We run a walking-rehab service that visits clinics and people's homes, and we build and repair our own kit. I'd like you to design a walking exoskeleton for people whose legs no longer carry them. They balance on two forearm crutches, and must be able to ask for a step or stop the walk without letting go of them. We need five a year. It's used indoors, in the dry.

Wearers weigh up to 100 kg, are 1.70 to 1.80 m tall and up to 290 mm across at the belt. For the middle of that group, standing in the machine with shoes on, the hip joints are 910 mm off the floor, the knees 500 and the ankles 115. Hips and knees each need 90 Nm at peak, and still that much at 100 degrees a second. The supply is 24 V, 1.6 kW with everything pulling at once, carried on the machine, and should last an hour's session. The wearer has to sit on a normal chair, so at least 90 degrees at hip and knee, and the hip must go 15 degrees back for a stride. Toes must pass the floor by 20 mm in the swing. Keep it under 620 mm wide without the crutches, and under 27 kg with them, because two of us lift it.

If the power goes, the legs must not fold under someone who is standing, and we must then be able to free a joint by hand. The carer walking behind needs a stop within reach, but leaning back in a chair mustn't press it. Our technicians work from a van with hand tools: motor electronics and battery have to be changeable on site.

**Design reasoning**

## What 100 kg on one leg does

The worst static case is 1000 N on one foot. The foot's middle lies 143 mm from the body's centre plane and the hip bearing's middle 212 mm, so the load bends the frame sideways with 1000 N × 69 mm = 69 Nm. Weight toward the foot's inner edge makes it worse: 31 mm further in gives 100 Nm, which I size for. On the very edge it would be about 120. In the walking plane each hip and knee adds 90 Nm.

## Where the 90 Nm comes from

| Choice | Taken | Alternative, at the brief's limits |
|---|---|---|
| Hip and knee | drive on the joint's axis | Linear actuator on a 60 mm crank: over 105° its lever falls to 37 mm, so it needs 2.5 kN and 95 mm of stroke on a thigh that also carries cuff and length adjustment |
| Gearing | two planetary stages, 36:1 | One 6:1 stage needs a motor of about 16 Nm instead of 2.8 |
| Ankle | spring and damper | A third drive per leg puts over 1 kg of motor, gears and bearing at the foot |
| Leg length | clamped telescope | Exchangeable bars mean stripping the leg for each wearer |

All four drives are alike. The gearing gives the same torque at every angle; only the hip's flexion is switched off past 80°.

| Link in the chain | Gives |
|---|---|
| Motor, 2.8 Nm × 36 × 0.9 | 90.7 Nm peak; 29 Nm rated |
| Reducer | 90 Nm peak, at which the driver is set to limit |
| Speed at peak: (400 W − 25.5² × 0.25) / 2.8 Nm / 36 | 2.36 rad/s, about 135°/s with a cold winding |
| Two output pins on a 30 mm circle | must carry 3 kN each at 90 Nm |
| Crossed-roller bearing 40 × 65 × 10 | estimated static margin about 2 at 100 Nm, to be tested |

Gear ring and output carrier are centred by round seats. Their pins are therefore diamond pins, which bear only in the direction of the torque and don't fight the centring.

## When the current stops

A sprung pin drops into a six-tooth star on the rotor. A rigid star would send the stopping shock through the gears, so it turns between two friction linings under 119 N. With friction of 0.35 to 0.5 it slips at 48 to 69 Nm at the joint, below the reducer's 90.

At 48 Nm a knee holds 500 N on a 96 mm lever, which is a bend of about 28° on both legs, or 14° on one. Deeper than that, it yields against friction. A stronger spring would bring the upper end of the scatter too near the gears' limit. So each knee needs a second lock, past the gears, that drops in without current and comes free by hand. Its torque at the deepest standing bend has to be worked out, and whether the hips, which slip at the same 48 Nm, need one when the wearer leans forward; it adds weight and width.

To free a joint, prise off the drum's cap and unscrew a wheel by three and a half turns. Its rim rises by 1.75 mm: 0.15 mm of play, then the brake pin's full stroke of 1.6.

## Plates that resist sideways bending

Each link lies 8 mm inboard of the one above, so that a flat plate and a flat arm meet at every powered joint. The inner bar is a channel: a 10 mm floor with ribs to 20 mm. At its clamping slot, 100 Nm gives about 77 MPa; a flat 10 mm bar would see 160. The thigh arm's weakest section lies just below the joint, where its rails are still low: about 100 MPa. Round the bearing seats I estimate up to 175 MPa, to be tested for fatigue. All of these are 7075.

The telescope moves 20 mm either way and keeps at least 80 mm of overlap. Two M6 screws at 12 Nm clamp with about 10 kN each. At a friction of 0.15 that holds 3 kN against the wearer's 1 kN, and if it does slip, the slot's end stops it.

Arc-shaped limiters stop the hip at 105° and −20°, the knee at 105° and −2°. Past 80° of flexion a hip drive only brakes and extends. The seat folds the wearer, and the cuff isn't driven into the belt.

## Toes up without a motor

Four 2 mm spiral leaves give about 0.6 Nm a degree. A limp foot and calf of 3.5 to 6.5 Nm let the toes sink 6 to 11°. At 25° down, each leaf carries 3.75 Nm, or 780 MPa in plain bending and about 1100 at the hub, hence hardened strip. Each step bends it both ways, from 11° down to 14° up; whether its laser-cut edges last has to be worked out before release. A 2 Nm disc damper calms the foot. A bar on the inner shank meets two cheeks on the foot bracket and stops the ankle at 15° up and 25° down.

## Power, leads and the two stops

Four drivers at 17 A draw 68 A; the battery gives 70 A at peak. Each leg's 34 A is more than its 30 A fuse carries for long, so this holds for short peaks only. The battery sits low in a backpack with the computers, the fuses and a brake chopper, which burns what a full battery can't take. The carer's stop is on the pack's top, with the computers' switch beside it, which stops the legs too. On the rear face, even in a recess 6 mm deep, they would lie only 2 mm below its rim, where a chair's soft back can press them; it doesn't press the top. There they sit behind the brake chopper, which their nuts clear by at least 2.8 mm. Radio buttons on the crutches ask for a step and stop the walk, so no wire runs to the hands.

The knee's leads cross the hip as a spiral of 1.5 turns in a cup. They wind like a clock spring and are gripped at both ends. A bend of slack inside the thigh follows the telescope.

## Making five a year

No mould pays at this number.

| Pieces | Material | Process and what it asks |
|---|---|---|
| Hip plates, arms, sliders, limiters, foot brackets | 7075-T6 | milled from plate; rounded inside corners |
| Foot plates | 7075-T6 | laser-cut, then pocketed |
| Cross member, hip brackets | 6061-T6 | milled |
| Pelvis arms | 6061-T6 | flat bar bent as T4 to R70, aged to T6, then milled and drilled |
| Motor housings, end shields, driver caps | 6061-T6 | turned; seats that must align are cut in one chucking |
| Rotor shaft and hub, ankle pivot | stainless 303 | turned; flats, notches and squares milled |
| Brake star, toe spring | spring steel | laser-cut strip |
| Tray, battery clamp | 5052-H32 | laser-cut, bent |
| Covers, cuffs, waist shell, pack | PA12 | powder-printed; most bores for fitted parts are 0.5 mm wider than the part |
| Straps, pads, soles | webbing, foam, rubber | cut |

Motors, gear sets, bearings, drivers, brake solenoids, dampers, battery, computers and crutches are bought.

## Building and repairing

Drives are built first, then the pelvis, then each leg from the hip down. The knee's leads are wound in before the thigh arm closes over them. The heel band has two tabs, which the footbed's screws clamp as they do the toe and instep straps; glued to the footbed's edge alone, it could come off and let the foot slip out. Covers, cuffs and straps follow, then the backpack.

Driver and brake come out from the outside, once the drum, the brake pin's screwed-on head and the red cap are off. The battery lies behind four lid screws and the two of its clamp. A gear set is slower: its screws sit under the link, which must come off. All four drums have both halves and a cap, as a hip's drive without the rear half would be open to dust and fingers.

## Check

| Target | Verdict |
|---|---|
| 100 kg wearer | fatigue to be worked out and tested: against yield the plates have room, with 175 of about 500 MPa, the joint bearing little |
| Joints at 910, 500 and 115 mm | met, with the telescopes in the middle |
| 1.70 to 1.80 m | met: needs about ±12 mm a link, has ±20 |
| 290 mm at the belt | met: 323 mm between the belt's loops |
| 90 Nm at 100°/s | not shown: 90.7 Nm rests on an assumed gear efficiency of 0.9, and a winding 100 K warmer cuts 135°/s to about 100. Both are to be measured; a shortfall needs a stronger motor. Missed for hip flexion past 80°, which is switched off; whether that will do is still to be asked of you |
| 24 V, 1.6 kW | not shown: the drives' 68 A give 1.6 kW only while the battery holds 23.5 V, and the computers bring the draw to 69 of 70 A. The sag is to be measured; if it's deeper, a stronger battery is needed. 34 A on each leg's 30 A fuse allow short peaks only |
| Sit at 90°, hip 15° back | met: 105° and 20°; a chair with armrests needs 560 mm between them, and the pack keeps the wearer about 140 mm off the chair's back |
| Toes 20 mm clear | to be tested: estimated 25 mm |
| One hour | to be tested: 187 Wh allows a mean of 187 W |
| Under 620 mm wide | met as drawn: 560 mm at most, before the second locks |
| Under 27 kg | to be tested: budget 21.3 kg with crutches, but the pieces may add up to 24.1, before second locks and battery guard |
| Legs hold without power | met near straight; missed beyond 28° on two legs or 14° on one; hips to be checked for a forward lean |
| Freed by hand | met as drawn, one wheel a joint; the second locks must come free too |
| Step and stop from the crutches | met: a radio button at the end of each grip |
| Carer's stop | met: 1.28 m off the floor on the pack's top, which a chair's back doesn't press |
| On-site repair | met for driver and battery |
| Five a year | met: no moulds needed |
| Indoors, in the dry | met: the pack's vents and the covers' seams are open, which dry rooms allow |

Weak spots, of which all but the first stay open until mended:
- 40 mm of adjustment a link is little for a wider group of wearers.
- The belt's hanging ends are sewn on, so it can hardly be let out. They must be cut in one with it, and those of the leg straps likewise.
- The drum caps hold by small catches alone. These are to be tried with knocks, and made stronger if a cap comes off.
- The pack's lower corners may not survive a wearer falling on them. The battery sits there, so it needs an aluminium guard on the tray, drop-tested with a dummy battery; this adds weight. How the guard carries the blow past the battery has to be worked out: the shell leaves only 4.5 mm over the battery's clamp.

Open points, not yet in the model below or not yet shown; all hold up its release:
- to be worked out and tested: second locks at the knees and, if needed, the hips; battery guard; fatigue of plates and toe springs
- to be measured or tested: all that the table above names so, and the drum caps' hold
- to be asked of you: whether the hips may go without driven flexion past 80°
- to be redrawn: belt and leg straps in one piece with their hanging ends

design.py (build123d, millimetres) builds the pieces and their assembly, and ends with product, the parts list, where each made piece names the folder of its shop programs. Its other words: bodies: what moves as one, the first standing still; joins: how the copies of a body hold; joints: a tree, each at 0 in the pose drawn; stops: copies that meet at the end of a range; couples: gears, screws, belts and cables; springs: their two ends; cables: drawn only; order: each copy with the way it comes from, and how far; show: about six seconds of the product at work; beside: lies by the product; bends: pressed aside as the other moves; limbs: a latch, tab or flap that bends as part of its piece; carries: the load of its use; yearly: how many are made in a year; spec: the ratings, loads, sizes and flows of such a product; drives: what moves each axis; balances: it walks, flies, swims or balances; tolerances: datums, sizes and fits that matter, by piece. Part 1 of 4:

FILE: design.py
"""Walking exoskeleton: powered hips and knees, sprung and damped ankles, a backpack and two command crutches.

x points to the wearer's right, y forward, z up. The pieces of a leg are drawn in the frame of their
joint: Z runs outward along the axis from the seam between the two links, Y is up. Most are alike
front and back, so that the left leg takes them from the right leg, turned half round.
"""
from functools import cache
from math import acos, asin, atan2, cos, degrees, radians, sin, tan

from build123d import *


# ---------------------------------------------------------------- skeleton
ANKLE_Z, SHANK, THIGH = 115, 385, 410
KNEE_Z = ANKLE_Z + SHANK
HIP_Z = KNEE_Z + THIGH
HIP_X, LINK_STEP = 205, 8  # each link lies one step inboard of the one above
KNEE_X = HIP_X - LINK_STEP
ANKLE_X = KNEE_X - LINK_STEP
HIP_FLEXION, HIP_EXTENSION = 105, 20  # both stops lie inside a human hip's range
KNEE_FLEXION, KNEE_EXTENSION = 105, 2
TOES_UP, TOES_DOWN = 15, 25
TRAVEL = 20  # of each telescope, either way

# ---------------------------------------------------------------- threads: pitch, clearance hole
PITCH = {2: 0.4, 2.5: 0.45, 3: 0.5, 4: 0.7, 5: 0.8, 6: 1, 8: 1.25}
CLEAR = {2: 2.4, 2.5: 2.9, 3: 3.4, 4: 4.5, 5: 5.5, 6: 6.6, 8: 9}
TAP_DRILL = {2: 1.6, 2.5: 2.05, 3: 2.5, 4: 3.3, 5: 4.2, 6: 5, 8: 6.8}
SUNK_HEAD = 2.24  # ISO 10642 head, in thread diameters
LEAD_IN = 0.4
PRESS, REAMING = 0.03, 0.3  # a reamed hole under its pin, and the drill under the reamer
PRINTED_FIT = 0.5  # a printed hole over what goes into it
PRESSER_GAP = 0.2  # left beside the ring of a crossed-roller bearing, so that the screws clamp the ring itself


def clock(r, angle):
    """A point at radius r, so many degrees from straight up toward +X."""
    return (r * sin(radians(angle)), r * cos(radians(angle)))


def ring(r, count, first=0):
    return [clock(r, first + 360 * k / count) for k in range(count)]


def pairs(*points):
    """Each point and its mirror image across X = 0."""
    return [(side * x, y) for x, y in points for side in (1, -1)]


# ---------------------------------------------------------------- drive
DRIVE_D, DRIVE_PCD, PLATE_T = 80, 74, 10
STAGE_RATIO = 6  # two planetary stages
MOTOR_RATED, MOTOR_PEAK, EFFICIENCY = 0.9, 2.8, 0.9  # N m
VOLTS, MOTOR_KT, MOTOR_OHMS, DRIVE_WATTS = 24, 0.11, 0.25, 400  # the winding, in N m an ampere and between two phases
GAIN = STAGE_RATIO**2 * EFFICIENCY  # torque from motor to joint
JOINT_SPEED = int(degrees((VOLTS - MOTOR_RATED / MOTOR_KT * MOTOR_OHMS) / MOTOR_KT) / STAGE_RATIO**2)  # degrees a second at rated torque
STACK_SCREWS = ring(DRIVE_PCD / 2, 8, 22.5)
RING_DOWELS, RING_DOWEL_D, RING_DOWEL_HOLE, RING_DOWEL_L = ring(36.5, 2, 90), 4, 3.98, 10  # carry the gear ring's torque
# Gear ring and output carrier are centred by their pilots, so their dowels are diamond pins, which bear only the way that the torque pushes.
DIAMOND_UNDER, DIAMOND_FLANK = 0.04, 30  # the head under the shank, and the slope of its flats
DIAMOND_LAND, DIAMOND_LEAD_IN = 1 / 3, 0.15  # in diameters
DOWEL_POSITION = 0.05  # of their holes to the pilot, which is bored in the same set-up
SHIELD_SCREWS = ring(DRIVE_PCD / 2, 4, 45)
ROLLER_BORE, ROLLER_D, ROLLER_Z, ROLLER_W = 40, 65, 2, 10  # crossed-roller bearing RB 4010
GEAR_PITCH_D, SUN_D = 60, 12
GEAR_Z, MOTOR_Z, MOTOR_END = PLATE_T + PRESSER_GAP, 33, 58
MOTOR_PILOT_D, MOTOR_PILOT_BORE, PILOT_L = 68, 64, 2.5
SUN_RELIEF_D, SUN_GAP = 16, 0.6  # in the housing, over the tips of the sun's teeth
STATOR_D, STATOR_BORE, STATOR_Z, STATOR_STACK = 68, 42, 38.5, 12
STATOR_TOP = STATOR_Z + STATOR_STACK
WINDING_D, WINDING_BORE, END_TURNS = 63, 46, (4.5, 5)  # the higher end carries the star point and the leads
HUB_D, WINDING_ROOM_D, WINDING_ROOM_Z = 22, 65, STATOR_Z - END_TURNS[0] - 0.5
SHIELD_UNDER, SHIELD_TOP = STATOR_TOP + END_TURNS[1] + 1, 60
SHIELD_HUB_D, SHIELD_RECESS_D, SHIELD_RECESS_Z = 17.5, 26.5, 58
FRONT_BORE, FRONT_D, REAR_BORE, REAR_D, SMALL_W = 8, 16, 7, 14, 5  # bearings 688 and 687
FRONT_BEARING_Z, REAR_BEARING_Z, SPRING_GAP = STATOR_Z - SMALL_W, 53.4, 0.6
SHAFT_END_D, SHAFT_FLAT, SHAFT_Z, SHAFT_TOP = 7, 2.5, 27, 59.5
FRONT_JOURNAL, REAR_JOURNAL = FRONT_BORE + 0.005, REAR_BORE + 0.005  # ground to k5
ROTOR_BORE, ROTOR_SEAT_D, ROTOR_Z, ROTOR_FLOOR = 10, 30, 40, 52.5  # the hub that carries magnets and slip clutch
MAGNET_D, MAGNET_H, MAGNET_Z = 5, 3, SHAFT_TOP - 2
# The brake's star turns on the hub's neck, between two linings under a disc spring. With 119 N and a friction of 0.35 to 0.5 it slips at
# 1.2 to 1.7 N m, 48 to 69 N m at the joint: more than the drive's rated torque, less than the reducer's peak
CLUTCH_D, CLUTCH_NECK, CLUTCH_BORE, CLUTCH_Z, CLUTCH_TOP = 34.6, 22, 22.4, 51.3, 57.5
LINING_D, LINING_T, STAR_T, PRESSURE_T, DISC_T, DISC_H = 34, 0.5, 1, 0.8, 0.5, 0.7
STAR_Z = CLUTCH_Z + LINING_T
PRESSURE_Z = STAR_Z + STAR_T + LINING_T
DISC_Z = PRESSURE_Z + PRESSURE_T
CIRCLIP_Z, CIRCLIP_T, CIRCLIP_GROOVE = DISC_Z + DISC_H, 1.2, (21, 1.3)  # DIN 471, 22 x 1.2
TAB_W, TAB_ROOT = 4, 9.5  # the pressure ring's two tabs
STAR_D, STAR_ROOT, STAR_GAP, STAR_TEETH = 43, 17.3, 12, 6
BRAKE_ANGLE, BRAKE_D, BRAKE_H, BRAKE_THREAD, BRAKE_PITCH, BRAKE_SEAT = 240, 16, 8, 8, 0.75, SHIELD_TOP - 0.5
BRAKE_AT, BRAKE_PIN_D, BRAKE_PIN_Z, BRAKE_STROKE = clock(19.8, BRAKE_ANGLE), 4, STAR_Z + STAR_T + 0.4, 1.6
CAP_D, CAP_BORE, CAP_TOP, CAP_CEILING = 64, 60, 68, 66.8
CAP_SCREWS, CAP_SCREW_Z = ring(28, 3, 60), 65
WHEEL_D, WHEEL_H, WHEEL_RIM_D, WHEEL_RIM_T, WHEEL_THREAD, WHEEL_STEM = 30, 3, 34.6, 0.8, 6, 4.3  # the brake's release, in the middle of the red cap
WHEEL_PITCH, WHEEL_TURN = 0.5, 1260
PIN_HEAD_D, PIN_HEAD_T, PIN_HEAD_Z = 8, 0.8, CAP_TOP + WHEEL_RIM_T + WHEEL_PITCH * WHEEL_TURN / 360
DRIVER_D, DRIVER_Z, DRIVER_T = 58, 62, 1.2
DRIVER_TOP, DRIVER_SCREWS = DRIVER_Z + DRIVER_T, [(16.5, 9.5), (0, -19), (-13.5, 18.5)]
BRIDGE_AT, CELL_AT, CELL_D, CELL_H, CELL_FLOOR = (0, -11), (-14.5, 6), 12.5, 2, 0.5  # transistors, and a CR1220 cell
PLUG_W, PHASE_PLUG_W, PHASE_PITCH = 18, 13.5, 3.5  # XT30 contacts beside three signal pins; three MR30 contacts
PLUG_H, PLUG_L, PLUG_NOSE, SOCKET_L, PLUG_Y, PHASE_PLUG_Y, PHASE_ANGLE = 5.2, 13, 6, 10, 21, 24, 116
PLUG_Z = SHIELD_TOP + 0.2 + PLUG_H / 2
SUPPLY_SOCKET, PHASE_SOCKET = Pos(0, PLUG_Y, PLUG_Z), Rot(0, 0, -PHASE_ANGLE) * Pos(0, PHASE_PLUG_Y, PLUG_Z)
LEAD_D, SHEATH_D, SHEATH_BITE = 2.2, 6.5, 0.5
TUBING_W, TUBING_H, TUBING_L, TUBING_SQUEEZE = 8.8, 4.2, 8, 0.5  # a silicone sleeve lies over three leads wherever they are held
PHASE_EXIT, PHASE_EXIT_Z = 100, SHIELD_UNDER - TUBING_H  # an open slot in the housing's rim
LEAD_CLAMP_Z, LEAD_CLAMP_T, LEAD_CLAMP_ANGLE, CHANNEL_ANGLE = 50.5, 4.5, 21, 6.5  # the leads' channel lies in front, the sheath's behind
LEAD_CLAMP_SEATS = [Plane((*clock(DRIVE_D / 2, a), LEAD_CLAMP_Z), z_dir=(*clock(1, a), 0)) for a in (LEAD_CLAMP_ANGLE, -LEAD_CLAMP_ANGLE)]

# ---------------------------------------------------------------- joint plates, arms and sliders
HEAD_R, LIP_D = 49, 58
RIB_TOP, RIB_R, NECK_BLEND, CHANNEL_W = 20, 40.5, 25, 28  # ribs against sideways bending; they run on at full height as a collar all round the gear ring
STACK_HEAD_Z, STACK_HEAD_D = 3.5, 6
DRUM_SCREWS, DRUM_THREAD = pairs(clock(45.5, 75), clock(45.5, 140)), 8
LIMITER_R, LIMITER_T, LIMITER_SCREW_R, LUG_ANGLE = 40.5, 7, 44.75, 130
HIP_LIMITER = (HIP_EXTENSION - LUG_ANGLE, LUG_ANGLE - HIP_FLEXION)
KNEE_LIMITER = (KNEE_FLEXION - LUG_ANGLE, LUG_ANGLE - KNEE_EXTENSION)
HIP_LIMITER_SCREWS, KNEE_LIMITER_SCREWS = (-104, -90, -20, 20), (112, -13, 13)
KEY_PIN_D, KEY_PIN_PROUD = 5, 0.6  # it plugs the other leg's hole for the first of those screws, so that a limiter seats one way up only
EYELET_Y, EYELET = 43.3, (22, 6.4)  # through hip plate and limiter; it passes the knee's leads with their socket on
CUP_R, CUP_WALL, CUP_FLOOR, CUP_GAP = 39.7, 1.4, 0.8, 40
GROOVE_W, GROOVE_DEPTH, GROOVE_TOP = PLUG_W + 1, 2.5, -24
GRIP_TOP, GRIP_W, GRIP_L, GRIP_T, COUPLING_Y = -51, 35, 41, 4.5, -76
GRIP_SCREWS = pairs((13.5, -60))
ARM_W, ARM_IN, ARM_FACE, LUG_TOP, LUG_R, RAIL_TOP, RAIL_R = 58, -18, -LINK_STEP, -1, 40, 8, 55
BOSS_D, OUTPUT_SCREW_Z, OUTPUT_HEAD_D = 46, -12.5, 9.5
OUTPUT_SCREWS, OUTPUT_DOWELS, DOWEL_D, DOWEL_L = ring(14.5, 6), ring(15, 2, 90), 6, 12
THIGH_WINDOW, SHANK_WINDOW, WINDOW_W = (-106, 30), (-88, 54), 20  # middle and length
SLIDER_W, SLIDE_PLAY, OVERLAP = 44, 0.1, 100
CLAMP_END, CLAMP_PITCH, CLAMP_L, CLAMP_W, CLAMP_T, SLOT_W = 18, 45, 65, 18, 6, 6.5

# ---------------------------------------------------------------- covers
DRUM_R, DRUM_WALL, SEAM = 52.5, 2.5, 1
DRUM_SHOULDER, DRUM_END, DRUM_EYE_R, BLUE_TOP = 60, 71, 37, 75
DRUM_SEAT, DRUM_CEILING, HIP_INLET_Z, HIP_INLET = RIB_TOP + 3, 64.5, 30.5, (19, 14)
MOUTH_R, BLUE_SEAT, BLUE_WALL = DRUM_EYE_R - 1.5, DRUM_END - 1.2, 1.2
CATCH_ANGLES, CATCH_ARC, CATCH_T, CATCH_BARB = (60, 180, 300), 14, 1, 0.8  # the blue cap's catches, ramped both ways
LINK_W, LINK_IN, LINK_OUT, LINK_WALL = 66, -21, 19, 2
THIGH_COVER, SHANK_COVER = 300, 250  # from the joint above to the cover's end
SLEEVE_W, SLEEVE_IN, SLEEVE_OUT, SLEEVE_LAP = 57, -9, 23, TRAVEL + 5
THIGH_ARM, SHANK_ARM = (cover - SLEEVE_LAP - TRAVEL - 2 for cover in (THIGH_COVER, SHANK_COVER))
SLEEVE_SCREWS = [(0, 70), (0, 120)]

# ---------------------------------------------------------------- ankle and foot
EYE_W, EYE_UP, EYE_DOWN = 52, 40, 36
ANKLE_BORE, ANKLE_BEARING_D, ANKLE_BEARING_W, ANKLE_PARTING = 35, 60, 10, 47  # crossed-roller bearing RB 3510
ANKLE_BEARING_Z, RETAINER_Z = RIB_TOP, RIB_TOP + ANKLE_BEARING_W
COLLAR_D, COLLAR_T, PIVOT_PILOT, SPRING_SQUARE, DAMPER_SQUARE, PIVOT_STUB = 41, 3, 2.5, 10, 8, 13
PIVOT_SCREWS, PIVOT_SCREW_Z = ring(11, 4, 45), 6.5
BRACKET_IN, BRACKET_OUT, BRACKET_LIP_D, HUB_R, POST_W, POST_MID = 12, RETAINER_Z - PRESSER_GAP, 52, 36.5, 44, 21
STOP_BAR_W, STOP_BAR_TOP, STOP_FLOOR, STOP_STEP_Y, SHANK_RIB_R = 14, 16.5, 17, -48, 46
RETAINER_T, RETAINER_BORE, RETAINER_SCREWS = 3.5, 49, ring(33.3, 6, 30)
LEAVES, LEAF_T, SPIRAL_Z = 4, 2, RETAINER_Z + RETAINER_T  # the toe spring
SPIRAL_HUB_R, SPIRAL_W, SPIRAL_GAP, SPIRAL_QUARTERS, SPIRAL_FOOT_R = 9.5, 3.8, 1.5, 7, 29
DAMPER_Z, DAMPER_SCREWS, DAMPER_PAD_W = SPIRAL_Z + LEAVES * LEAF_T + 0.5, ring(28, 2), 9
POST_WINDOW_Y, POST_WINDOW_L, POST_WINDOW_W = -68, 30, 16
POST_SCREWS = pairs((15, -72))
ANKLE_R, ANKLE_COVER_IN, ANKLE_COVER_OUT, POST_COVER_W, POST_COVER_OUT = 39, 11.5, 56, 54, 38
SOLE_T, FOOT_T, BED_T = 3, 10, 7
FOOT_TOP = SOLE_T + FOOT_T
FOOT_X, BED_W, BED_HEEL, BED_TOE, BED_CORNER = 143, 102, -66, 192, 24
FOOT_CORNERS = [(-54, -70), (57, -70), (95, -35), (95, 35), (54, 76), (54, 195), (-54, 195)]
FOOT_RADII = [24, 12, 12, 12, 30, 26, 26]
FOOT_SCREWS = [(ANKLE_X + POST_MID - FOOT_X, y) for y in (-14, 14)]
# Pockets under the footbed leave a full-depth beam from the post to the ball of the foot
FOOT_FLOOR, FOOT_POCKET_R = 2.5, 7.5
FOOT_POCKETS = [[(-28, -64), (28, -64), (28, -30), (-28, -30)], [(-48, -25), (20, -25), (12, 4), (-48, 4)], [(-48, 9), (6, 9), (-8, 38), (-48, 38)],
                [(-48, 54), (-12, 54), (-10, 88), (-48, 88)], [(-48, 93), (-8, 93), (4, 128), (-48, 128)],
                [(-28, 133), (26, 133), (26, 156), (-28, 156)], [(-47, 161), (47, 161), (38, 189), (-38, 189)]]

# ---------------------------------------------------------------- cuffs and straps
CUFF_WALL, CUFF_LEAN, CUFF_SLOT_W, CUFF_SLOT_L, LINER_T = 6, 2.5, 5, 54, 4
BLOCK_Y, BLOCK_W, BLOCK_H, BLOCK_GRIP = -150, 40, 60, 12.5
CUFF_SCREWS = pairs((12, BLOCK_Y + 18), (12, BLOCK_Y - 18))
# radius, height, axis from the joint's seam, inner edge from the axis, slots round and up, the strap's row, the liner's half angle, and how far the wall swells inward behind the liner
THIGH_CUFF = dict(r=84, h=190, axis=-114, edge=6, corner=26, slots=(65, 76), rows=(-55, 46), strap=-55, liner=50, swell=4)
SHANK_CUFF = dict(r=60, h=176, axis=-87, edge=16, corner=16, slots=(50, 64), rows=(-46, 42), strap=42, liner=42, swell=4)
WEB_W, WEB_T, WEB_FLAT, TAPE_T = 50, 1.5, 2, 1.5
BUCKLE_BAR, BUCKLE_BAR_T, THIGH_BUCKLE = 20, 3, 125  # a thigh's buckle lies in front, so many degrees round from the link
SLIDE_L, THIGH_SLIDE = 22, 120  # a thigh strap's slide lies behind, so many degrees round from the link
FREE_END = WEB_T + BUCKLE_BAR_T  # from a strap's inner face to that of its free end, which comes back from the ladder lock
THIGH_TAIL, SHANK_TAIL, BELT_TAIL, BELT_FLAP = (105, 65), (155, 65), (280, 84), (70, 55)  # hanging ends: length, and degrees below the strap
BELT_TAIL_X, BELT_FLAP_X, TAIL_FOLD = 56, 68, 90  # a belt tail folds forward so far below its root
TOE_STRAP, INSTEP_STRAP = dict(y=137, leg=9, lean=0), dict(y=46, leg=53, lean=20)
HEEL_STRAP, HEEL_SCREW_Y = dict(y=-17, lean=0), -33  # the middle of its tabs, and the screws through them, which keep clear of the plate's pockets
STRAP_SWEEP, FLAP_SWEEP = 135, 150  # degrees round the shoe
FOOT_TAB, BED_SCREW_X, BED_SCREW_Z = 30, 36, 4
BED_SCREWS = pairs(*[(BED_SCREW_X, y) for y in (HEEL_SCREW_Y, INSTEP_STRAP["y"], TOE_STRAP["y"])])

# ---------------------------------------------------------------- pelvis
BAND_Z, BAND_BAR, BAND_T, BAND_R = 1007, 40, 14, 70
BAND_H = BAND_BAR - 1  # both edges of the bar are milled, to fit the cross member's channel
BAND_X, BAND_BACK, BAND_START, BAND_FRONT = 171, -125, 12, 36  # inner faces, and the two ends
BAND_SCREWS = (30, 58, 86)
BRACKET_W, UPRIGHT_T, SHELF_Y, SHELF_H, SHELF_OUT, LEDGE = 2 * BAND_FRONT, 8, 58, 22, 20, 8
UPRIGHT_IN = BAND_X + BAND_T - HIP_X
BAND_Y = BAND_Z - HIP_Z
NECK_W, NECK_TOP, NECK_TAB_T, NECK_SCREW_Z = 50, BAND_Y + 11, 14, 13.5
NECK_SCREWS, UPRIGHT_SCREWS = pairs((13, SHELF_Y + SHELF_H / 2)), pairs((24, BAND_Y))
CROSS_T, CROSS_CHANNEL = 16, 4
CROSS_CORNERS = [(100, 28), (100, -28), (54, -28), (54, -49), (36, -49), (36, -101)]
SPINE_W, SPINE_T, SPINE_BOTTOM, SPINE_TOP = 76, 8, 904, 1245
SPINE_SCREWS = pairs((25, 919), (25, 947), (25, 967))
CROSS_Y = BAND_BACK - BAND_T + CROSS_CHANNEL
SPINE_Y = CROSS_Y - CROSS_T
WAIST_H, WAIST_WALL, WAIST_FRONT, WAIST_SCREW_X, WAIST_SCREW_Y = 94, 4, -38, 44, -48
BELT_FRONT, BELT_FREE, BELT_TACK, BELT_TURN, BELT_RADII = 105, 70, 50, 60, (80, 15)  # the belt leaves its anchors steeply, so that it pulls mostly along the pelvis arms
ANCHOR_BACK, ANCHOR_SLOT, ANCHOR_BAR, ANCHOR_END = -37, -8, -2, 10  # along y: the heel, the slot's two sides, and the bar's front
ANCHOR_T, ANCHOR_RELIEF, ANCHOR_H = 8, 2, 72  # the webbing passes between bar and pelvis arm
BELT_SCREW_Y, BELT_SCREW_Z = -17, (-12, 12)

# ---------------------------------------------------------------- backpack: Z runs backward from the tray
PACK_Y, PACK_Z = SPINE_Y - SPINE_T, 1130
PACK_CORNERS = [(81, 150), (93, 138), (109, -118), (86, -150)]
PACK_SIDE, PACK_DEPTH, PACK_WALL, PACK_BEVEL = 70, 83, 3, 11
PANEL_CORNERS = [(72, 131), (91, -111), (75, -127)]
PANEL_T, PANEL_SKIN, FACET_DEPTH = 12, 4.5, 8
PANEL_TOP = PACK_DEPTH + PANEL_T
UPPER_FACET, LOWER_FACET, BOTTOM_FACET = (55, 42), (64, -49), -104
PANEL_SCREWS, PANEL_SCREW_HOLE = pairs((42, 119), (50, -90)), 3.8  # wide enough for the scatter of two prints
PANEL_ROOM_Y, PANEL_ROOM = 15, (104, 186)
DISPLAY_Y, DISPLAY, DISPLAY_HOLE = 84, (70, 26), (66, 22)
BUTTONS, BUTTON_D = pairs((28, -54)), 19  # in the pack's top, which a chair's back doesn't press, and behind the brake chopper
GLAND_Y, GLAND_Z = 118, 38
GLAND_D, GLAND_NUT, GLAND_FLOOR = 20, (24, 6), 2  # split glands, whose holes pass an XT60 plug; they point inward
JACK_AT = (15, 55)
TRAY_T, TRAY_FOLD_Y, SHELF_W, SHELF_DEPTH = 2.5, -139.5, 130, 55
SHELL_SCREWS = pairs((96, -62), (70, 139))
TRAY_SCREWS = pairs((25, -60), (25, 100))
BATTERY, BATTERY_PAD, PAD_SQUEEZE = (140, 60, 68), 4, 1
BATTERY_Y = TRAY_FOLD_Y - TRAY_T + BATTERY[1] / 2
BATTERY_TOP = BATTERY_Y + BATTERY[1] / 2
HOLDER_T, HOLDER_W, HOLDER_FOOT = 2, 30, 19
HOLDER_SCREWS = pairs((84, BATTERY_Y))
STANDOFF_D, STANDOFF_H, PCB_T = 4.2, 10, 1.6
BATTERY_RIBS, BATTERY_RIB_Z = (-38, -20, 20, 38), 56
POWER_AT, POWER_SIZE = (0, -36), (156, 76)
POWER_HOLES = [*pairs((73, 33), (73, -33)), (0, 33), (0, 1)]
FUSE_X, FUSE_ROW = 16, -13.5
POWER_PLUGS = {"battery": (0, -24.5), "right leg": (64, -24.5), "left leg": (-64, -24.5), "stop": (36, 32), "switch": (-36, 32), "meter": (-12, 32),
               "computer": (54, 32), "controller": (12, 32), "router": (-54, 32), "can": (0, 12), "right can": (70, 12), "left can": (-70, 12),
               "chopper": (20.5, 0), "charge": (-23, -1)}
CHOPPER, CHOPPER_Y, CHOPPER_EAR_T = (90, 22, 36), 133, 2
CHOPPER_SCREWS = pairs((51, CHOPPER_Y))
COMPUTER_AT, CONTROLLER_AT, ROUTER_AT = (54, 76), (-1, 76), (-55, 76)
COMPUTER_HOLES, SMALL_BOARD_HOLES = pairs((24.5, 39), (24.5, -19)), pairs((19.5, 39), (19.5, -19))

# ---------------------------------------------------------------- crutch: Z runs up the tube from the tip
CRUTCH_STANCE, CRUTCH_BACK = [((580, 410), -14.5), ((-498, 410), 11.5)], 17  # where each stands, and how it leans sideways and back
TUBE_D, TUBE_WALL, SOCKET_Z, SOCKET_DEPTH = 22, 1.4, 845, 110
LEG_D, LEG_FOOT, LEG_TOP, TUBE_FOOT = 19, 18, 370, 150  # the lower tube slides in the upper one
CRUTCH_PIN_D, CRUTCH_PIN_Z, CRUTCH_STEP, CRUTCH_STEPS = 6, 310, 25, 3  # its spring button, and the steps up and down
TIP_D, TIP_H, TIP_EDGE = 42, 72, 4
POD_SPIGOT_D, POD_SPIGOT_L = 20, 20
GRIP_Z, GRIP_END, POD_D, POD_L, RADIO_D, RADIO_H, RADIO_SEAT = 106, 122, 48, 20, 38, 12, 5  # the button's twist-off top stands clear of its seat
# height, forward, width and depth of the handle's stem
STEM = [(0, 0, 29, 29), (45, 0, 31, 31), (90, 0, 31, 36), (135, -4, 29, 38), (180, -18, 28, 32), (225, -35, 33, 25), (262, -49, 40, 17), (295, -59, 36, 9)]
FOREARM_AT, FOREARM_LEAN, FOREARM_H, FOREARM_R, FOREARM_WALL = (-4, 262), 17, 88, (42, 50), 4
REFLECTOR_D, REFLECTOR_UP = 20, 66


# ================================================================ features that many pieces share
def bore(points, d, z0, z1, plane=Plane.XY, mode=Mode.SUBTRACT):
    """Round holes (or, added, bosses) along Z from z0 to z1."""
    with Locations(plane), Locations(*[(x, y, (z0 + z1) / 2) for x, y in points]):
        Cylinder(d / 2, abs(z1 - z0), mode=mode)


def boss(points, d, z0, z1, plane=Plane.XY):
    bore(points, d, z0, z1, plane, Mode.ADD)


def tapped(points, thread, z, depth, plane=Plane.XY):
    """Blind threads from the face at z, drilled three pitches deeper; depth is negative downward."""
    bore(points, thread, z, z + depth, plane)
    bore(points, TAP_DRILL[thread], z, z + depth + 3 * PITCH[thread] * (1 if depth > 0 else -1), plane)


def funnel(points, d, z, depth, plane=Plane.XY):
    """Countersinks or lead-ins of 90 degrees, d across at the face z."""
    radii = (d / 2, d / 2 - abs(depth))
    with Locations(plane), Locations(*[(x, y, z + depth / 2) for x, y in points]):
        Cone(*(radii if depth > 0 else radii[::-1]), abs(depth), mode=Mode.SUBTRACT)


def countersink(points, thread, z, way, plane=Plane.XY):
    funnel(points, SUNK_HEAD * thread, z, way * (SUNK_HEAD * thread - CLEAR[thread]) / 2, plane)


def block(x, y, z, mode=Mode.ADD):
    """A box between two values on each axis."""
    with Locations((sum(x) / 2, sum(y) / 2, sum(z) / 2)):
        Box(*(abs(b - a) for a, b in (x, y, z)), mode=mode)


def level(z):
    return Plane.XY.offset(z)


def profile(points):
    """A half section from (diameter, z) corners, to be revolved about Z."""
    with BuildSketch(Plane.XZ) as section:
        Polygon(*[(d / 2, z) for d, z in points], align=None)
    return section.sketch


def outline(points, radii=0):
    """A polygon with a radius for all its corners, or for each."""
    with BuildSketch() as shape:
        Polygon(*points, align=None)
        for point, r in zip(points, radii if isinstance(radii, list) else [radii] * len(points)):
            if r:
                fillet(shape.vertices().sort_by_distance((*point, 0))[0], r)
    face = shape.sketch.face()
    return Sketch([face if face.normal_at().Z > 0 else -face])


def both_sides(right):
    """The corners of a symmetric outline, from those of its right half."""
    return [*right, *[(-x, y) for x, y in reversed(right)]]


def sector(start, end, r=100):
    return outline([(0, 0), *[clock(r, start + (end - start) * k / 4) for k in range(5)]])


def keyhole(r, width, length, blend, corner):
    """A round head with a bar that runs to y = length."""
    with BuildSketch() as shape:
        Circle(r)
        with Locations((0, length / 2)):
            Rectangle(width, abs(length))
        fillet([v for v in shape.vertices() if abs(abs(v.X) - width / 2) < 0.01 and abs(v.Y) < r], blend)
        if corner:
            fillet([v for v in shape.vertices() if abs(v.Y - length) < 0.01], corner)
    return shape.sketch


ORIGIN = [(0, 0)]


# ================================================================ drive
HOUSING_UNDER, PILOT_END = MOTOR_Z - 1, MOTOR_Z - PILOT_L
HOUSING_OUTSIDE = [(MOTOR_PILOT_D - 0.04 - 2 * LEAD_IN, PILOT_END), (MOTOR_PILOT_D - 0.04, PILOT_END + LEAD_IN), (MOTOR_PILOT_D - 0.04, MOTOR_Z),
                   (DRIVE_D - 1, MOTOR_Z), (DRIVE_D, MOTOR_Z + 0.5), (DRIVE_D, MOTOR_END - 0.5), (DRIVE_D - 1, MOTOR_END)]
HOUSING_INSIDE = [(STATOR_D + 2 * LEAD_IN, MOTOR_END), (STATOR_D, MOTOR_END - LEAD_IN), (STATOR_D, STATOR_Z), (FRONT_D + 2 * LEAD_IN, STATOR_Z),
                  (FRONT_D, STATOR_Z - LEAD_IN), (FRONT_D, FRONT_BEARING_Z), (13, FRONT_BEARING_Z), (13, HOUSING_UNDER + SUN_GAP)]
HOUSING_RECESS = [(SUN_RELIEF_D, HOUSING_UNDER + SUN_GAP), (SUN_RELIEF_D + 2 * SUN_GAP, HOUSING_UNDER), (MOTOR_PILOT_BORE, HOUSING_UNDER), (MOTOR_PILOT_BORE, PILOT_END)]
HOUSING_THREAD = 7


def radial_slot(angle, width, start):
    """From the radius start out through the drive's rim."""
    with BuildSketch() as slot:
        with Locations(Rot(0, 0, -angle) * Pos(0, start)):
            Rectangle(width, DRIVE_D / 2 + 4 - start, align=(Align.CENTER, Align.MIN))
    return slot.sketch


def phase_slot():
    return radial_slot(PHASE_EXIT, TUBING_W, STATOR_D / 2 - 4)


def make_motor_housing():
    with BuildPart() as housing:
        revolve(profile(HOUSING_OUTSIDE + HOUSING_INSIDE + HOUSING_RECESS), Axis.Z)
        with BuildSketch(level(WINDING_ROOM_Z)):
            Circle(WINDING_ROOM_D / 2)
            Circle(HUB_D / 2, mode=Mode.SUBTRACT)
        extrude(amount=STATOR_Z - WINDING_ROOM_Z, mode=Mode.SUBTRACT)
        extrude(level(PHASE_EXIT_Z) * phase_slot(), MOTOR_END - PHASE_EXIT_Z, mode=Mode.SUBTRACT)
        tapped(STACK_SCREWS, 3, MOTOR_Z, HOUSING_THREAD)
        tapped(SHIELD_SCREWS, 3, MOTOR_END, -HOUSING_THREAD)
        for seat in LEAD_CLAMP_SEATS:
            bore(ORIGIN, 3, (STATOR_D - DRIVE_D) / 2 - 1, 1, seat)
    return housing.part


def make_lead_sleeve():
    with BuildPart() as tubing:
        with BuildSketch():
            SlotOverall(TUBING_W, TUBING_H)
            SlotOverall(TUBING_W - TUBING_H + LEAD_D, LEAD_D, mode=Mode.SUBTRACT)
        extrude(amount=TUBING_L / 2, both=True)
    return tubing.part


LEADS_CHANNEL, SHEATH_CHANNEL = (Rot(0, 0, -angle) * Pos(0, (DRIVE_D + height) / 2) for angle, height in ((CHANNEL_ANGLE, TUBING_H), (-CHANNEL_ANGLE, SHEATH_D)))


def make_lead_clamp():
    """A saddle on the motor. One channel has two ribs that take the leg cable by its sheath, the other squeezes the sleeve on the knee's leads."""
    r, roof = DRIVE_D / 2, 2.4
    with BuildPart() as clamp:
        with BuildSketch():
            Circle(r + LEAD_CLAMP_T)
            add(sector(-LEAD_CLAMP_ANGLE - 6, LEAD_CLAMP_ANGLE + 6), mode=Mode.INTERSECT)
            with Locations(SHEATH_CHANNEL):
                Circle(SHEATH_D / 2 + roof)
            with Locations(LEADS_CHANNEL):
                SlotOverall(TUBING_W + 2 * roof, TUBING_H + 2 * roof)
            Circle(r, mode=Mode.SUBTRACT)
            with Locations(SHEATH_CHANNEL * Pos(0, -SHEATH_D / 2)):
                SlotOverall(2 * SHEATH_D, SHEATH_D, rotation=90, mode=Mode.SUBTRACT)
            with Locations(LEADS_CHANNEL * Pos(0, -TUBING_H / 2)):
                RectangleRounded(TUBING_W + 0.4, 2 * (TUBING_H - TUBING_SQUEEZE), 1.5, mode=Mode.SUBTRACT)
        extrude(amount=TUBING_L / 2, both=True)
        with BuildSketch(level(-2), level(2)):
            with Locations(SHEATH_CHANNEL * Pos(0, SHEATH_D / 2)):
                Rectangle(SHEATH_D, 2 * SHEATH_BITE)
        extrude(amount=0.75, both=True)
        for seat in LEAD_CLAMP_SEATS:
            bore(ORIGIN, CLEAR[3], -1, LEAD_CLAMP_T + 1, Plane(Pos(0, 0, -LEAD_CLAMP_Z) * seat.location))
    return clamp.part


SHIELD_PILOT = [(SHIELD_HUB_D, REAR_BEARING_Z), (SHIELD_HUB_D, SHIELD_UNDER), (STATOR_D - 0.04 - 2 * LEAD_IN, SHIELD_UNDER), (STATOR_D - 0.04, SHIELD_UNDER + LEAD_IN),
                (STATOR_D - 0.04, MOTOR_END), (DRIVE_D, MOTOR_END)]
SHIELD_BACK = [(DRIVE_D, SHIELD_TOP - 0.5), (DRIVE_D - 1, SHIELD_TOP)]
SHIELD_LIP = REAR_BEARING_Z + SMALL_W + SPRING_GAP
SHIELD_INSIDE = [(11, SHIELD_TOP), (11, SHIELD_LIP), (REAR_D, SHIELD_LIP), (REAR_D, REAR_BEARING_Z + LEAD_IN), (REAR_D + 2 * LEAD_IN, REAR_BEARING_Z)]
BRAKE_ROOM_D = BRAKE_D + 0.5


def make_end_shield():
    """Its bearing hub reaches down into the neck of the rotor's hub."""
    with BuildPart() as shield:
        revolve(profile(SHIELD_PILOT + SHIELD_BACK + SHIELD_INSIDE), Axis.Z)
        with BuildSketch(level(SHIELD_UNDER)):
            Circle(SHIELD_RECESS_D / 2)
            Circle(SHIELD_HUB_D / 2, mode=Mode.SUBTRACT)
        extrude(amount=SHIELD_RECESS_Z - SHIELD_UNDER, mode=Mode.SUBTRACT)
        for points, d in ((SHIELD_SCREWS, CLEAR[3]), (CAP_SCREWS, 2.5), (DRIVER_SCREWS, 2), ([BRAKE_AT], BRAKE_THREAD)):
            bore(points, d, SHIELD_UNDER, SHIELD_TOP)
        bore([BRAKE_AT], BRAKE_ROOM_D, BRAKE_SEAT, SHIELD_TOP)
    return shield.part


CAP_OUTSIDE = [(CAP_D, SHIELD_TOP), (CAP_D, CAP_TOP - 0.8), (CAP_D - 1.6, CAP_TOP)]
CAP_NOTCH_TOP, CAP_HEAD_D, CAP_LOBE_D, CAP_BOSS_D = PLUG_Z + PLUG_H / 2 + 0.4, 5.2, 8, 10


def cap_room():
    with BuildSketch() as room:
        Circle(CAP_BORE / 2)
        with Locations(*CAP_SCREWS):
            Circle(CAP_LOBE_D / 2, mode=Mode.SUBTRACT)
        fillet([v for v in room.vertices() if abs(Vector(v).length - CAP_BORE / 2) < 0.01 and abs(v.Y) > 1], 3.2)
        Circle(CAP_BOSS_D / 2, mode=Mode.SUBTRACT)
    return room.sketch


def plug_ways():
    return [radial_slot(0, PLUG_W + 1, PLUG_Y), radial_slot(PHASE_ANGLE, PHASE_PLUG_W + 1, PHASE_PLUG_Y)]


def make_driver_cap():
    """Both plugs go in through its notches, with the cap on."""
    with BuildPart() as cap:
        revolve(profile([(0, SHIELD_TOP), *CAP_OUTSIDE, (0, CAP_TOP)]), Axis.Z)
        extrude(level(SHIELD_TOP) * cap_room(), CAP_CEILING - SHIELD_TOP, mode=Mode.SUBTRACT)
        bore(ORIGIN, CAP_BOSS_D + 1, SHIELD_TOP, CAP_TOP - WHEEL_STEM)
        for way in plug_ways():
            extrude(level(SHIELD_TOP) * way, CAP_NOTCH_TOP - SHIELD_TOP, mode=Mode.SUBTRACT)
        for points, d in ((CAP_SCREWS, CLEAR[2.5]), (ORIGIN, WHEEL_THREAD), ([BRAKE_AT], BRAKE_ROOM_D)):
            bore(points, d, SHIELD_TOP, CAP_TOP)
        bore(CAP_SCREWS, CAP_HEAD_D, CAP_SCREW_Z, CAP_TOP)
    return cap.part


WHEEL_RELIEF, COIN_SLOT = (WHEEL_THREAD - 0.8, 1.5), (2.5, 2)
WHEEL_UNDER = [(WHEEL_THREAD - 0.6, -WHEEL_STEM), (WHEEL_THREAD, 0.3 - WHEEL_STEM), (WHEEL_THREAD, 0), (WHEEL_RIM_D, 0)]
WHEEL_OVER = [(WHEEL_RIM_D, WHEEL_RIM_T), (WHEEL_D, WHEEL_RIM_T), (WHEEL_D, WHEEL_H - 0.3), (WHEEL_D - 0.6, WHEEL_H)]
WHEEL_FLUTES, FLUTE_D = ring(WHEEL_D / 2 + 2, 12, 15), 6


def make_release_wheel():
    """Screwed home, it leaves the brake free. Unscrewed by three and a half turns, with fingers or a coin, its rim lifts the pin's head and
    keeps the brake off without current. That head keeps it from coming out. Before arming, each driver tries its brake, and so finds a wheel that was left open."""
    with BuildPart() as wheel:
        revolve(profile([(0, -WHEEL_STEM), *WHEEL_UNDER, *WHEEL_OVER, (0, WHEEL_H)]), Axis.Z)
        add(make_ring(WHEEL_RELIEF[0], WHEEL_D, -WHEEL_RELIEF[1]), mode=Mode.SUBTRACT)
        bore(WHEEL_FLUTES, FLUTE_D, WHEEL_RIM_T, WHEEL_H)
        with Locations((0, 0, WHEEL_H)):
            Box(WHEEL_RIM_D, COIN_SLOT[0], 2 * COIN_SLOT[1], mode=Mode.SUBTRACT)
    return wheel.part


SUN_END, ROTOR_PRESS_D, SHAFT_COLLAR_D, FRONT_SHOULDER, REAR_SHOULDER = HOUSING_UNDER, ROTOR_BORE + 0.02, 13, 10.4, 9
SHAFT_FRONT = [(SHAFT_END_D - 0.63, SHAFT_Z), (SHAFT_END_D - 0.03, SHAFT_Z + 0.3), (SHAFT_END_D - 0.03, SUN_END), (FRONT_JOURNAL - 0.6, SUN_END), (FRONT_JOURNAL, SUN_END + 0.3),
               (FRONT_JOURNAL, STATOR_Z), (FRONT_SHOULDER, STATOR_Z), (FRONT_SHOULDER, ROTOR_Z - 1), (SHAFT_COLLAR_D, ROTOR_Z - 1)]
SHAFT_REAR = [(SHAFT_COLLAR_D, ROTOR_Z), (ROTOR_PRESS_D, ROTOR_Z), (ROTOR_PRESS_D, ROTOR_FLOOR), (REAR_SHOULDER, REAR_BEARING_Z), (REAR_JOURNAL, REAR_BEARING_Z),
              (REAR_JOURNAL, SHAFT_TOP - 0.3), (REAR_JOURNAL - 0.6, SHAFT_TOP)]
MAGNET_SEAT_D = MAGNET_D + 0.1


def make_rotor_shaft():
    with BuildPart() as shaft:
        revolve(profile([(0, SHAFT_Z), *SHAFT_FRONT, *SHAFT_REAR, (0, SHAFT_TOP)]), Axis.Z)
        bore(ORIGIN, MAGNET_SEAT_D, MAGNET_Z, SHAFT_TOP)
        block((SHAFT_FLAT, SHAFT_END_D), (-SHAFT_END_D, SHAFT_END_D), (SHAFT_Z, SUN_END), Mode.SUBTRACT)  # flat that drives the sun pinion
    return shaft.part


ROTOR_SEAT = [(ROTOR_SEAT_D - 1.05, ROTOR_Z), (ROTOR_SEAT_D - 0.05, ROTOR_Z + 0.5), (ROTOR_SEAT_D - 0.05, STATOR_TOP), (CLUTCH_D, STATOR_TOP)]
ROTOR_NECK = [(CLUTCH_D, CLUTCH_Z), (CLUTCH_NECK, CLUTCH_Z), (CLUTCH_NECK, CLUTCH_TOP - 0.3), (CLUTCH_NECK - 0.6, CLUTCH_TOP)]
ROTOR_ROOM_D, TAB_NOTCH_Z = SHIELD_HUB_D + 1, PRESSURE_Z - 0.4


def make_rotor_hub():
    with BuildPart() as hub:
        revolve(profile([(0, ROTOR_Z), *ROTOR_SEAT, *ROTOR_NECK, (0, CLUTCH_TOP)]), Axis.Z)
        bore(ORIGIN, ROTOR_BORE, ROTOR_Z, CLUTCH_TOP)
        funnel(ORIGIN, ROTOR_BORE + 2 * LEAD_IN, ROTOR_Z, LEAD_IN)
        bore(ORIGIN, ROTOR_ROOM_D, ROTOR_FLOOR, CLUTCH_TOP)
        add(make_ring(CIRCLIP_GROOVE[0], CLUTCH_D, -CIRCLIP_GROOVE[1], CIRCLIP_Z + CIRCLIP_T), mode=Mode.SUBTRACT)
        block((-CLUTCH_D, CLUTCH_D), (-TAB_W / 2, TAB_W / 2), (TAB_NOTCH_Z, CLUTCH_TOP), Mode.SUBTRACT)
    return hub.part


def make_brake_star():
    """It weighs 6 g, and is all that the pin has to stop dead."""
    with BuildPart() as star:
        with BuildSketch():
            Circle(STAR_D / 2)
            Circle(CLUTCH_NECK / 2 + 0.1, mode=Mode.SUBTRACT)
            with PolarLocations(STAR_ROOT + 6, STAR_TEETH, 90 - BRAKE_ANGLE):
                RectangleRounded(12, STAR_GAP, 2, mode=Mode.SUBTRACT)
        extrude(amount=STAR_T)
    return star.part


def make_pressure_ring():
    """Its tabs turn it with the hub, so that nothing rubs on disc spring or circlip."""
    with BuildPart() as pressure:
        with BuildSketch():
            Circle(CLUTCH_D / 2)
            Circle(CLUTCH_BORE / 2, mode=Mode.SUBTRACT)
            with PolarLocations(TAB_ROOT + 2, 2):
                Rectangle(4, TAB_W - 0.3)
        extrude(amount=PRESSURE_T)
    return pressure.part


def make_disc_spring():
    with BuildPart() as spring:
        revolve(profile([(CLUTCH_D, 0), (CLUTCH_D, DISC_T), (CLUTCH_BORE, DISC_H), (CLUTCH_BORE, DISC_H - DISC_T)]), Axis.Z)
    return spring.part

def make_circlip():
    r = CIRCLIP_GROOVE[0] / 2
    with BuildPart() as clip:
        with BuildSketch():
            with Locations((0, -0.5)):
                Circle(r + 2.3)
            with Locations(*pairs((2.8, r + 1.8))):
                Circle(2.1)
                Circle(1, mode=Mode.SUBTRACT)
            Circle(r, mode=Mode.SUBTRACT)
            Rectangle(1.6, 2 * r, align=(Align.CENTER, Align.MIN), mode=Mode.SUBTRACT)
        extrude(amount=CIRCLIP_T)
    return clip.part


BRAKE_NOSE, ARMATURE_D, ARMATURE = SHIELD_UNDER - BRAKE_SEAT, 7, (2.5, 6)


def make_brake_solenoid():
    """Without current its spring pushes the pin into the star; the joint is then held within 1.7 degrees."""
    with BuildPart() as solenoid:
        revolve(profile([(0, BRAKE_NOSE), (BRAKE_THREAD, BRAKE_NOSE), (BRAKE_THREAD, 0), (BRAKE_D, 0), (BRAKE_D, BRAKE_H), (0, BRAKE_H)]), Axis.Z)
        bore(ORIGIN, BRAKE_PIN_D + 0.05, BRAKE_NOSE, BRAKE_H)
        bore(ORIGIN, ARMATURE_D + 0.2, ARMATURE[0] - BRAKE_STROKE, ARMATURE[1])
        for side in (1, -1):
            block((side * 7, side * BRAKE_D), (-BRAKE_D, BRAKE_D), (4, BRAKE_H), Mode.SUBTRACT)  # spanner flats
    return solenoid.part


PIN_TAIL, PIN_SCREW_L = PIN_HEAD_Z - BRAKE_SEAT, 4


def make_brake_pin():
    with BuildPart() as pin:
        boss(ORIGIN, BRAKE_PIN_D, BRAKE_PIN_Z - BRAKE_SEAT, PIN_TAIL)
        boss(ORIGIN, ARMATURE_D, *ARMATURE)
        bore(ORIGIN, 2.5, PIN_TAIL - PIN_SCREW_L - 1, PIN_TAIL)
    return pin.part


def make_pin_screw():
    with BuildPart() as part:
        revolve(profile([(0, -PIN_SCREW_L), (2.5, -PIN_SCREW_L), (2.5, 0), (PIN_HEAD_D, 0), (PIN_HEAD_D, PIN_HEAD_T - 0.3), (PIN_HEAD_D - 2, PIN_HEAD_T), (0, PIN_HEAD_T)]), Axis.Z)
        with BuildSketch(level(PIN_HEAD_T)):
            RegularPolygon(0.65, 6, major_radius=False)
        extrude(amount=-1.5, mode=Mode.SUBTRACT)
    return part.part


def make_stator():
    with BuildPart() as stator:
        add(make_ring(STATOR_BORE, STATOR_D - 0.05, STATOR_STACK, STATOR_Z))
        add(make_ring(WINDING_BORE, WINDING_D, STATOR_STACK + sum(END_TURNS), STATOR_Z - END_TURNS[0]))
        with PolarLocations(STATOR_BORE / 2, 12), Locations((0, 0, STATOR_Z + STATOR_STACK / 2)):
            Box(3, 2, STATOR_STACK, mode=Mode.SUBTRACT)  # slot openings
    return stator.part


def make_ring(bore_d, d, width, z=0):
    with BuildPart() as part:
        boss(ORIGIN, d, z, z + width)
        bore(ORIGIN, bore_d, z, z + width)
    return part.part


def make_race(bore_d, d, width, parting, outer):
    """The inner or outer ring of a bearing; the rolling row is a ridge on the outer one."""
    gap = 0.05 * outer
    row = [(parting + 2 * gap, 0), (parting + 2 * gap, 0.3 * width + gap), (parting - 1 + 2 * gap, 0.4 * width + gap), (parting - 1 + 2 * gap, 0.6 * width - gap),
           (parting + 2 * gap, 0.7 * width - gap), (parting + 2 * gap, width)]
    with BuildPart() as race:
        revolve(profile([*row, (d if outer else bore_d, width), (d if outer else bore_d, 0)]), Axis.Z)
    return race.part


def planets(z0, z1, pin_z):
    """Three planets at their pitch circles, on their pins."""
    centres = ring((GEAR_PITCH_D + SUN_D) / 4, 3)
    boss(centres, (GEAR_PITCH_D - SUN_D) / 2 - 0.1, z0, z1)
    boss(centres, 8, pin_z, z0)


def make_gear_ring():
    """It presses the joint bearing's outer ring into its seat."""
    seat, groove, teeth = ROLLER_Z + ROLLER_W, PILOT_END - 0.2, HOUSING_UNDER - 0.2
    with BuildPart() as gear:
        revolve(profile([(ROLLER_D, GEAR_Z), (DRIVE_D - 1, GEAR_Z), (DRIVE_D, GEAR_Z + 0.5), (DRIVE_D, MOTOR_Z - 0.5), (DRIVE_D - 1, MOTOR_Z), (MOTOR_PILOT_D, MOTOR_Z),
                         (MOTOR_PILOT_D, groove), (MOTOR_PILOT_BORE - 0.6, groove), (MOTOR_PILOT_BORE - 0.6, teeth), (GEAR_PITCH_D, teeth), (GEAR_PITCH_D, seat), (ROLLER_D, seat)]), Axis.Z)
        bore(STACK_SCREWS, CLEAR[3], PLATE_T, MOTOR_Z)
        bore(RING_DOWELS, RING_DOWEL_D + 0.02, PLATE_T, PLATE_T + 6)
    return gear.part


OUTPUT_THREAD = 10


def make_output_carrier():
    with BuildPart() as carrier:
        seat = ROLLER_Z + ROLLER_W
        revolve(profile([(0, 0), (ROLLER_BORE - 1, 0), (ROLLER_BORE, 0.5), (ROLLER_BORE, seat), (48, seat), (48, 13), (54, 13), (54, 15.4), (0, 15.4)]), Axis.Z)
        planets(16, 23.5, 15.4)
        bore(ORIGIN, 6, 10, 15.4)
        bore(OUTPUT_SCREWS, 5, 0, OUTPUT_THREAD)
        bore(OUTPUT_DOWELS, DOWEL_D + 0.02, 0, DOWEL_D + 1)
    return carrier.part


def make_first_carrier():
    with BuildPart() as carrier:
        boss(ORIGIN, 5.95, 10.5, 15.5)
        boss(ORIGIN, SUN_D, 15.5, 24)  # sun of the second stage
        boss(ORIGIN, 50, 24, 26.4)
        planets(26.8, 31.5, 26.4)
    return carrier.part


def make_sun_pinion():
    with BuildPart() as sun:
        boss(ORIGIN, SUN_D, SHAFT_Z - 0.5, SUN_END)
        with BuildSketch(level(SHAFT_Z - 0.5)):
            Circle(SHAFT_END_D / 2)
            with Locations((SHAFT_FLAT + 0.02 + 2, 0)):
                Rectangle(4, 8, mode=Mode.SUBTRACT)
        extrude(amount=6, mode=Mode.SUBTRACT)
    return sun.part


def plug_nose(width, tight=0):
    """Its two cut corners key it."""
    half, high = width / 2 - 1 + tight / 2, PLUG_H / 2 - 0.8 + tight / 2
    return Plane.XZ * outline([(-half, -high), (half - 1, -high), (half, 1 - high), (half, high - 1), (half - 1, high), (-half, high)])


def make_plug(width):
    with BuildPart() as plug:
        Box(width, PLUG_L, PLUG_H, align=(Align.CENTER, Align.MIN, Align.CENTER))
        extrude(plug_nose(width, PRESS), PLUG_NOSE)
    return plug.part


def make_socket(width):
    with BuildPart() as socket:
        Box(width, SOCKET_L, PLUG_H, align=(Align.CENTER, Align.MAX, Align.CENTER))
        extrude(plug_nose(width), PLUG_NOSE, mode=Mode.SUBTRACT)
    return socket.part


def make_driver():
    """Both its sockets lie in its edge and face outward."""
    top = DRIVER_TOP
    with BuildPart() as driver:
        with BuildSketch(level(DRIVER_Z)):
            Circle(DRIVER_D / 2)
            with Locations(*CAP_SCREWS):
                Circle(CAP_LOBE_D / 2 + 2, mode=Mode.SUBTRACT)
            with Locations(Pos(*BRAKE_AT) * Rot(0, 0, 90 - BRAKE_ANGLE) * Pos(5, 0)):
                SlotCenterToCenter(10, BRAKE_D + 1, mode=Mode.SUBTRACT)
            add(plug_ways(), mode=Mode.SUBTRACT)
        extrude(amount=DRIVER_T)
        boss(DRIVER_SCREWS, 4.4, SHIELD_TOP, DRIVER_Z)  # soldered spacers
        block((-2.5, 2.5), (-2.5, 2.5), (DRIVER_Z - 0.9, DRIVER_Z))  # encoder chip
        block((6, 13), (1, 8), (top, top + 1.2))  # controller
        with Locations((*BRIDGE_AT, top + 0.5)), GridLocations(5.5, 5.5, 3, 2):
            Box(5, 5, 1)  # the bridge's six transistors
        with Locations((17.5, 3.5, top + 1.5), (23.5, 3.5, top + 1.5)):
            Box(5, 6, 3)  # capacitors
        cell_top = top + CELL_FLOOR + CELL_H
        boss([CELL_AT], CELL_D + 2, top, cell_top + 0.5)  # holder of the cell that keeps the encoder counting turns
        bore([CELL_AT], CELL_D + 0.4, top + CELL_FLOOR, cell_top + 0.5)
        with Locations((*CELL_AT, cell_top + 0.25)), GridLocations(CELL_D + 0.2, 0, 2, 1):
            Box(1, 2, 0.5)  # its two catches
        for place, width in ((SUPPLY_SOCKET, PLUG_W), (PHASE_SOCKET, PHASE_PLUG_W)):
            add(place * make_socket(width))
            extrude(place * plug_nose(width), PLUG_NOSE, mode=Mode.SUBTRACT)
        bore(DRIVER_SCREWS, CLEAR[2], SHIELD_TOP, top)
    return driver.part


# ================================================================ joint plates, arms, sliders
def limiter_holes(angles):
    """The limiter's screws after the first, for the right leg and for the left."""
    return [clock(LIMITER_SCREW_R, a) for a in sorted({*angles[1:], *[-a for a in angles[1:]]})]


def key_holes(angles):
    """One takes the limiter's first screw, the other the key pin."""
    return pairs(clock(LIMITER_SCREW_R, angles[0]))


def drive_seat(angles):
    """What a fixed plate has for its drive, its limiter and its drum cover."""
    bore(ORIGIN, LIP_D, 0, PLATE_T)
    bore(ORIGIN, ROLLER_D, ROLLER_Z, PLATE_T)
    funnel(ORIGIN, ROLLER_D + 2 * LEAD_IN, PLATE_T, -LEAD_IN)
    bore(STACK_SCREWS, CLEAR[3], 0, PLATE_T)
    bore(STACK_SCREWS, STACK_HEAD_D, 0, STACK_HEAD_Z)
    bore(RING_DOWELS, RING_DOWEL_HOLE, 0, PLATE_T)
    bore(limiter_holes(angles), CLEAR[4], 0, RIB_TOP)
    bore(key_holes(angles), KEY_PIN_D - PRESS, 0, RIB_TOP)
    tapped(DRUM_SCREWS, 3, RIB_TOP, -DRUM_THREAD)


def hip_plate_outline():
    return keyhole(HEAD_R, NECK_W - SLIDE_PLAY, NECK_TOP, NECK_BLEND, 14)


def collar(shape, channel=0):
    """What stands on a fixed plate's outer face: all that lies round the gear ring, less a channel up the middle."""
    with BuildSketch() as raised:
        add(shape)
        Circle(RIB_R, mode=Mode.SUBTRACT)
        if channel:
            Rectangle(channel, THIGH, align=(Align.CENTER, Align.MIN), mode=Mode.SUBTRACT)
    return raised.sketch


def eyelet():
    with BuildSketch() as hole:
        with Locations((0, EYELET_Y)):
            SlotOverall(*EYELET)
    return hole.sketch


def eyelet_notch():
    """In collar and limiter the eyelet is open toward the axis."""
    width, height = EYELET
    with BuildSketch() as notch:
        with Locations((0, EYELET_Y - height / 2)):
            RectangleRounded(width, 2 * height, height / 2)
    return notch.sketch


NECK_HEAD_D = 11


def make_hip_plate():
    with BuildPart() as plate:
        extrude(hip_plate_outline(), PLATE_T)
        extrude(collar(hip_plate_outline()), RIB_TOP)
        block((-NECK_W, NECK_W), (SHELF_Y + SHELF_H, NECK_TOP), (NECK_TAB_T, RIB_TOP), Mode.SUBTRACT)
        drive_seat(HIP_LIMITER_SCREWS)
        extrude(eyelet(), PLATE_T, mode=Mode.SUBTRACT)
        extrude(level(PLATE_T) * eyelet_notch(), RIB_TOP - PLATE_T, mode=Mode.SUBTRACT)
        bore(NECK_SCREWS, CLEAR[6], 0, RIB_TOP)
        bore(NECK_SCREWS, NECK_HEAD_D, NECK_SCREW_Z, RIB_TOP)
        bore([(0, BAND_Y)], CLEAR[8], 0, NECK_TAB_T)
    return plate.part


def make_lead_cup():
    """It holds the spiral of the knee's leads away from lugs and limiter. Two pegs stand in the free ends of the ring dowels' holes."""
    with BuildPart() as cup:
        boss(ORIGIN, 2 * CUP_R, ARM_FACE + 0.4, 0)
        chamfer(cup.edges().sort_by(Axis.Z)[0], LEAD_IN)  # for the thigh arm's lugs
        bore(ORIGIN, 2 * (CUP_R - CUP_WALL), ARM_FACE, -CUP_FLOOR)
        bore(ORIGIN, BOSS_D + 1, ARM_FACE, 0)
        bore([(0, CUP_R)], CUP_GAP, ARM_FACE, -CUP_FLOOR)
        boss(RING_DOWELS, RING_DOWEL_D - 0.3, 0, 3)
    return cup.part


def make_lead_grip():
    """It squeezes the sleeve on the leads into the thigh arm's groove, so that the spiral ends there, and keeps socket and plug together."""
    floor, way = ARM_FACE - GROOVE_DEPTH, (-TUBING_W / 2 - 0.2, TUBING_W / 2 + 0.2)
    with BuildPart() as grip:
        with BuildSketch(level(ARM_FACE)):
            with Locations((0, GRIP_TOP - GRIP_L / 2)):
                RectangleRounded(GRIP_W, GRIP_L, 4)
        extrude(amount=GRIP_T)
        block(way, (GRIP_TOP, GRIP_TOP - TUBING_L), (floor, floor + TUBING_H - TUBING_SQUEEZE), Mode.SUBTRACT)
        block(way, (GRIP_TOP - TUBING_L, GRIP_TOP - GRIP_L), (floor, floor + PLUG_H), Mode.SUBTRACT)
        block((-PLUG_W / 2 - 0.2, PLUG_W / 2 + 0.2), (COUPLING_Y - PLUG_L - 0.2, COUPLING_Y + SOCKET_L + 0.2), (floor, floor + PLUG_H), Mode.SUBTRACT)
        bore(GRIP_SCREWS, CLEAR[3], ARM_FACE, 0)
    return grip.part


def limiter_outline(span, notch):
    with BuildSketch() as shape:
        Circle(HEAD_R)
        Circle(LIMITER_R, mode=Mode.SUBTRACT)
        add(sector(*span), mode=Mode.INTERSECT)
        if notch:  # for the leads to the knee
            add(eyelet_notch(), mode=Mode.SUBTRACT)
    return shape.sketch


def make_limiter(span, angles, notch):
    with BuildPart() as limiter:
        extrude(limiter_outline(span, notch), LIMITER_T / 2, both=True)
        bore([clock(LIMITER_SCREW_R, a) for a in angles], 4, -LIMITER_T, LIMITER_T)
    return limiter.part


def make_hip_limiter():
    return make_limiter(HIP_LIMITER, HIP_LIMITER_SCREWS, True)


def make_knee_limiter():
    return make_limiter(KNEE_LIMITER, KNEE_LIMITER_SCREWS, False)
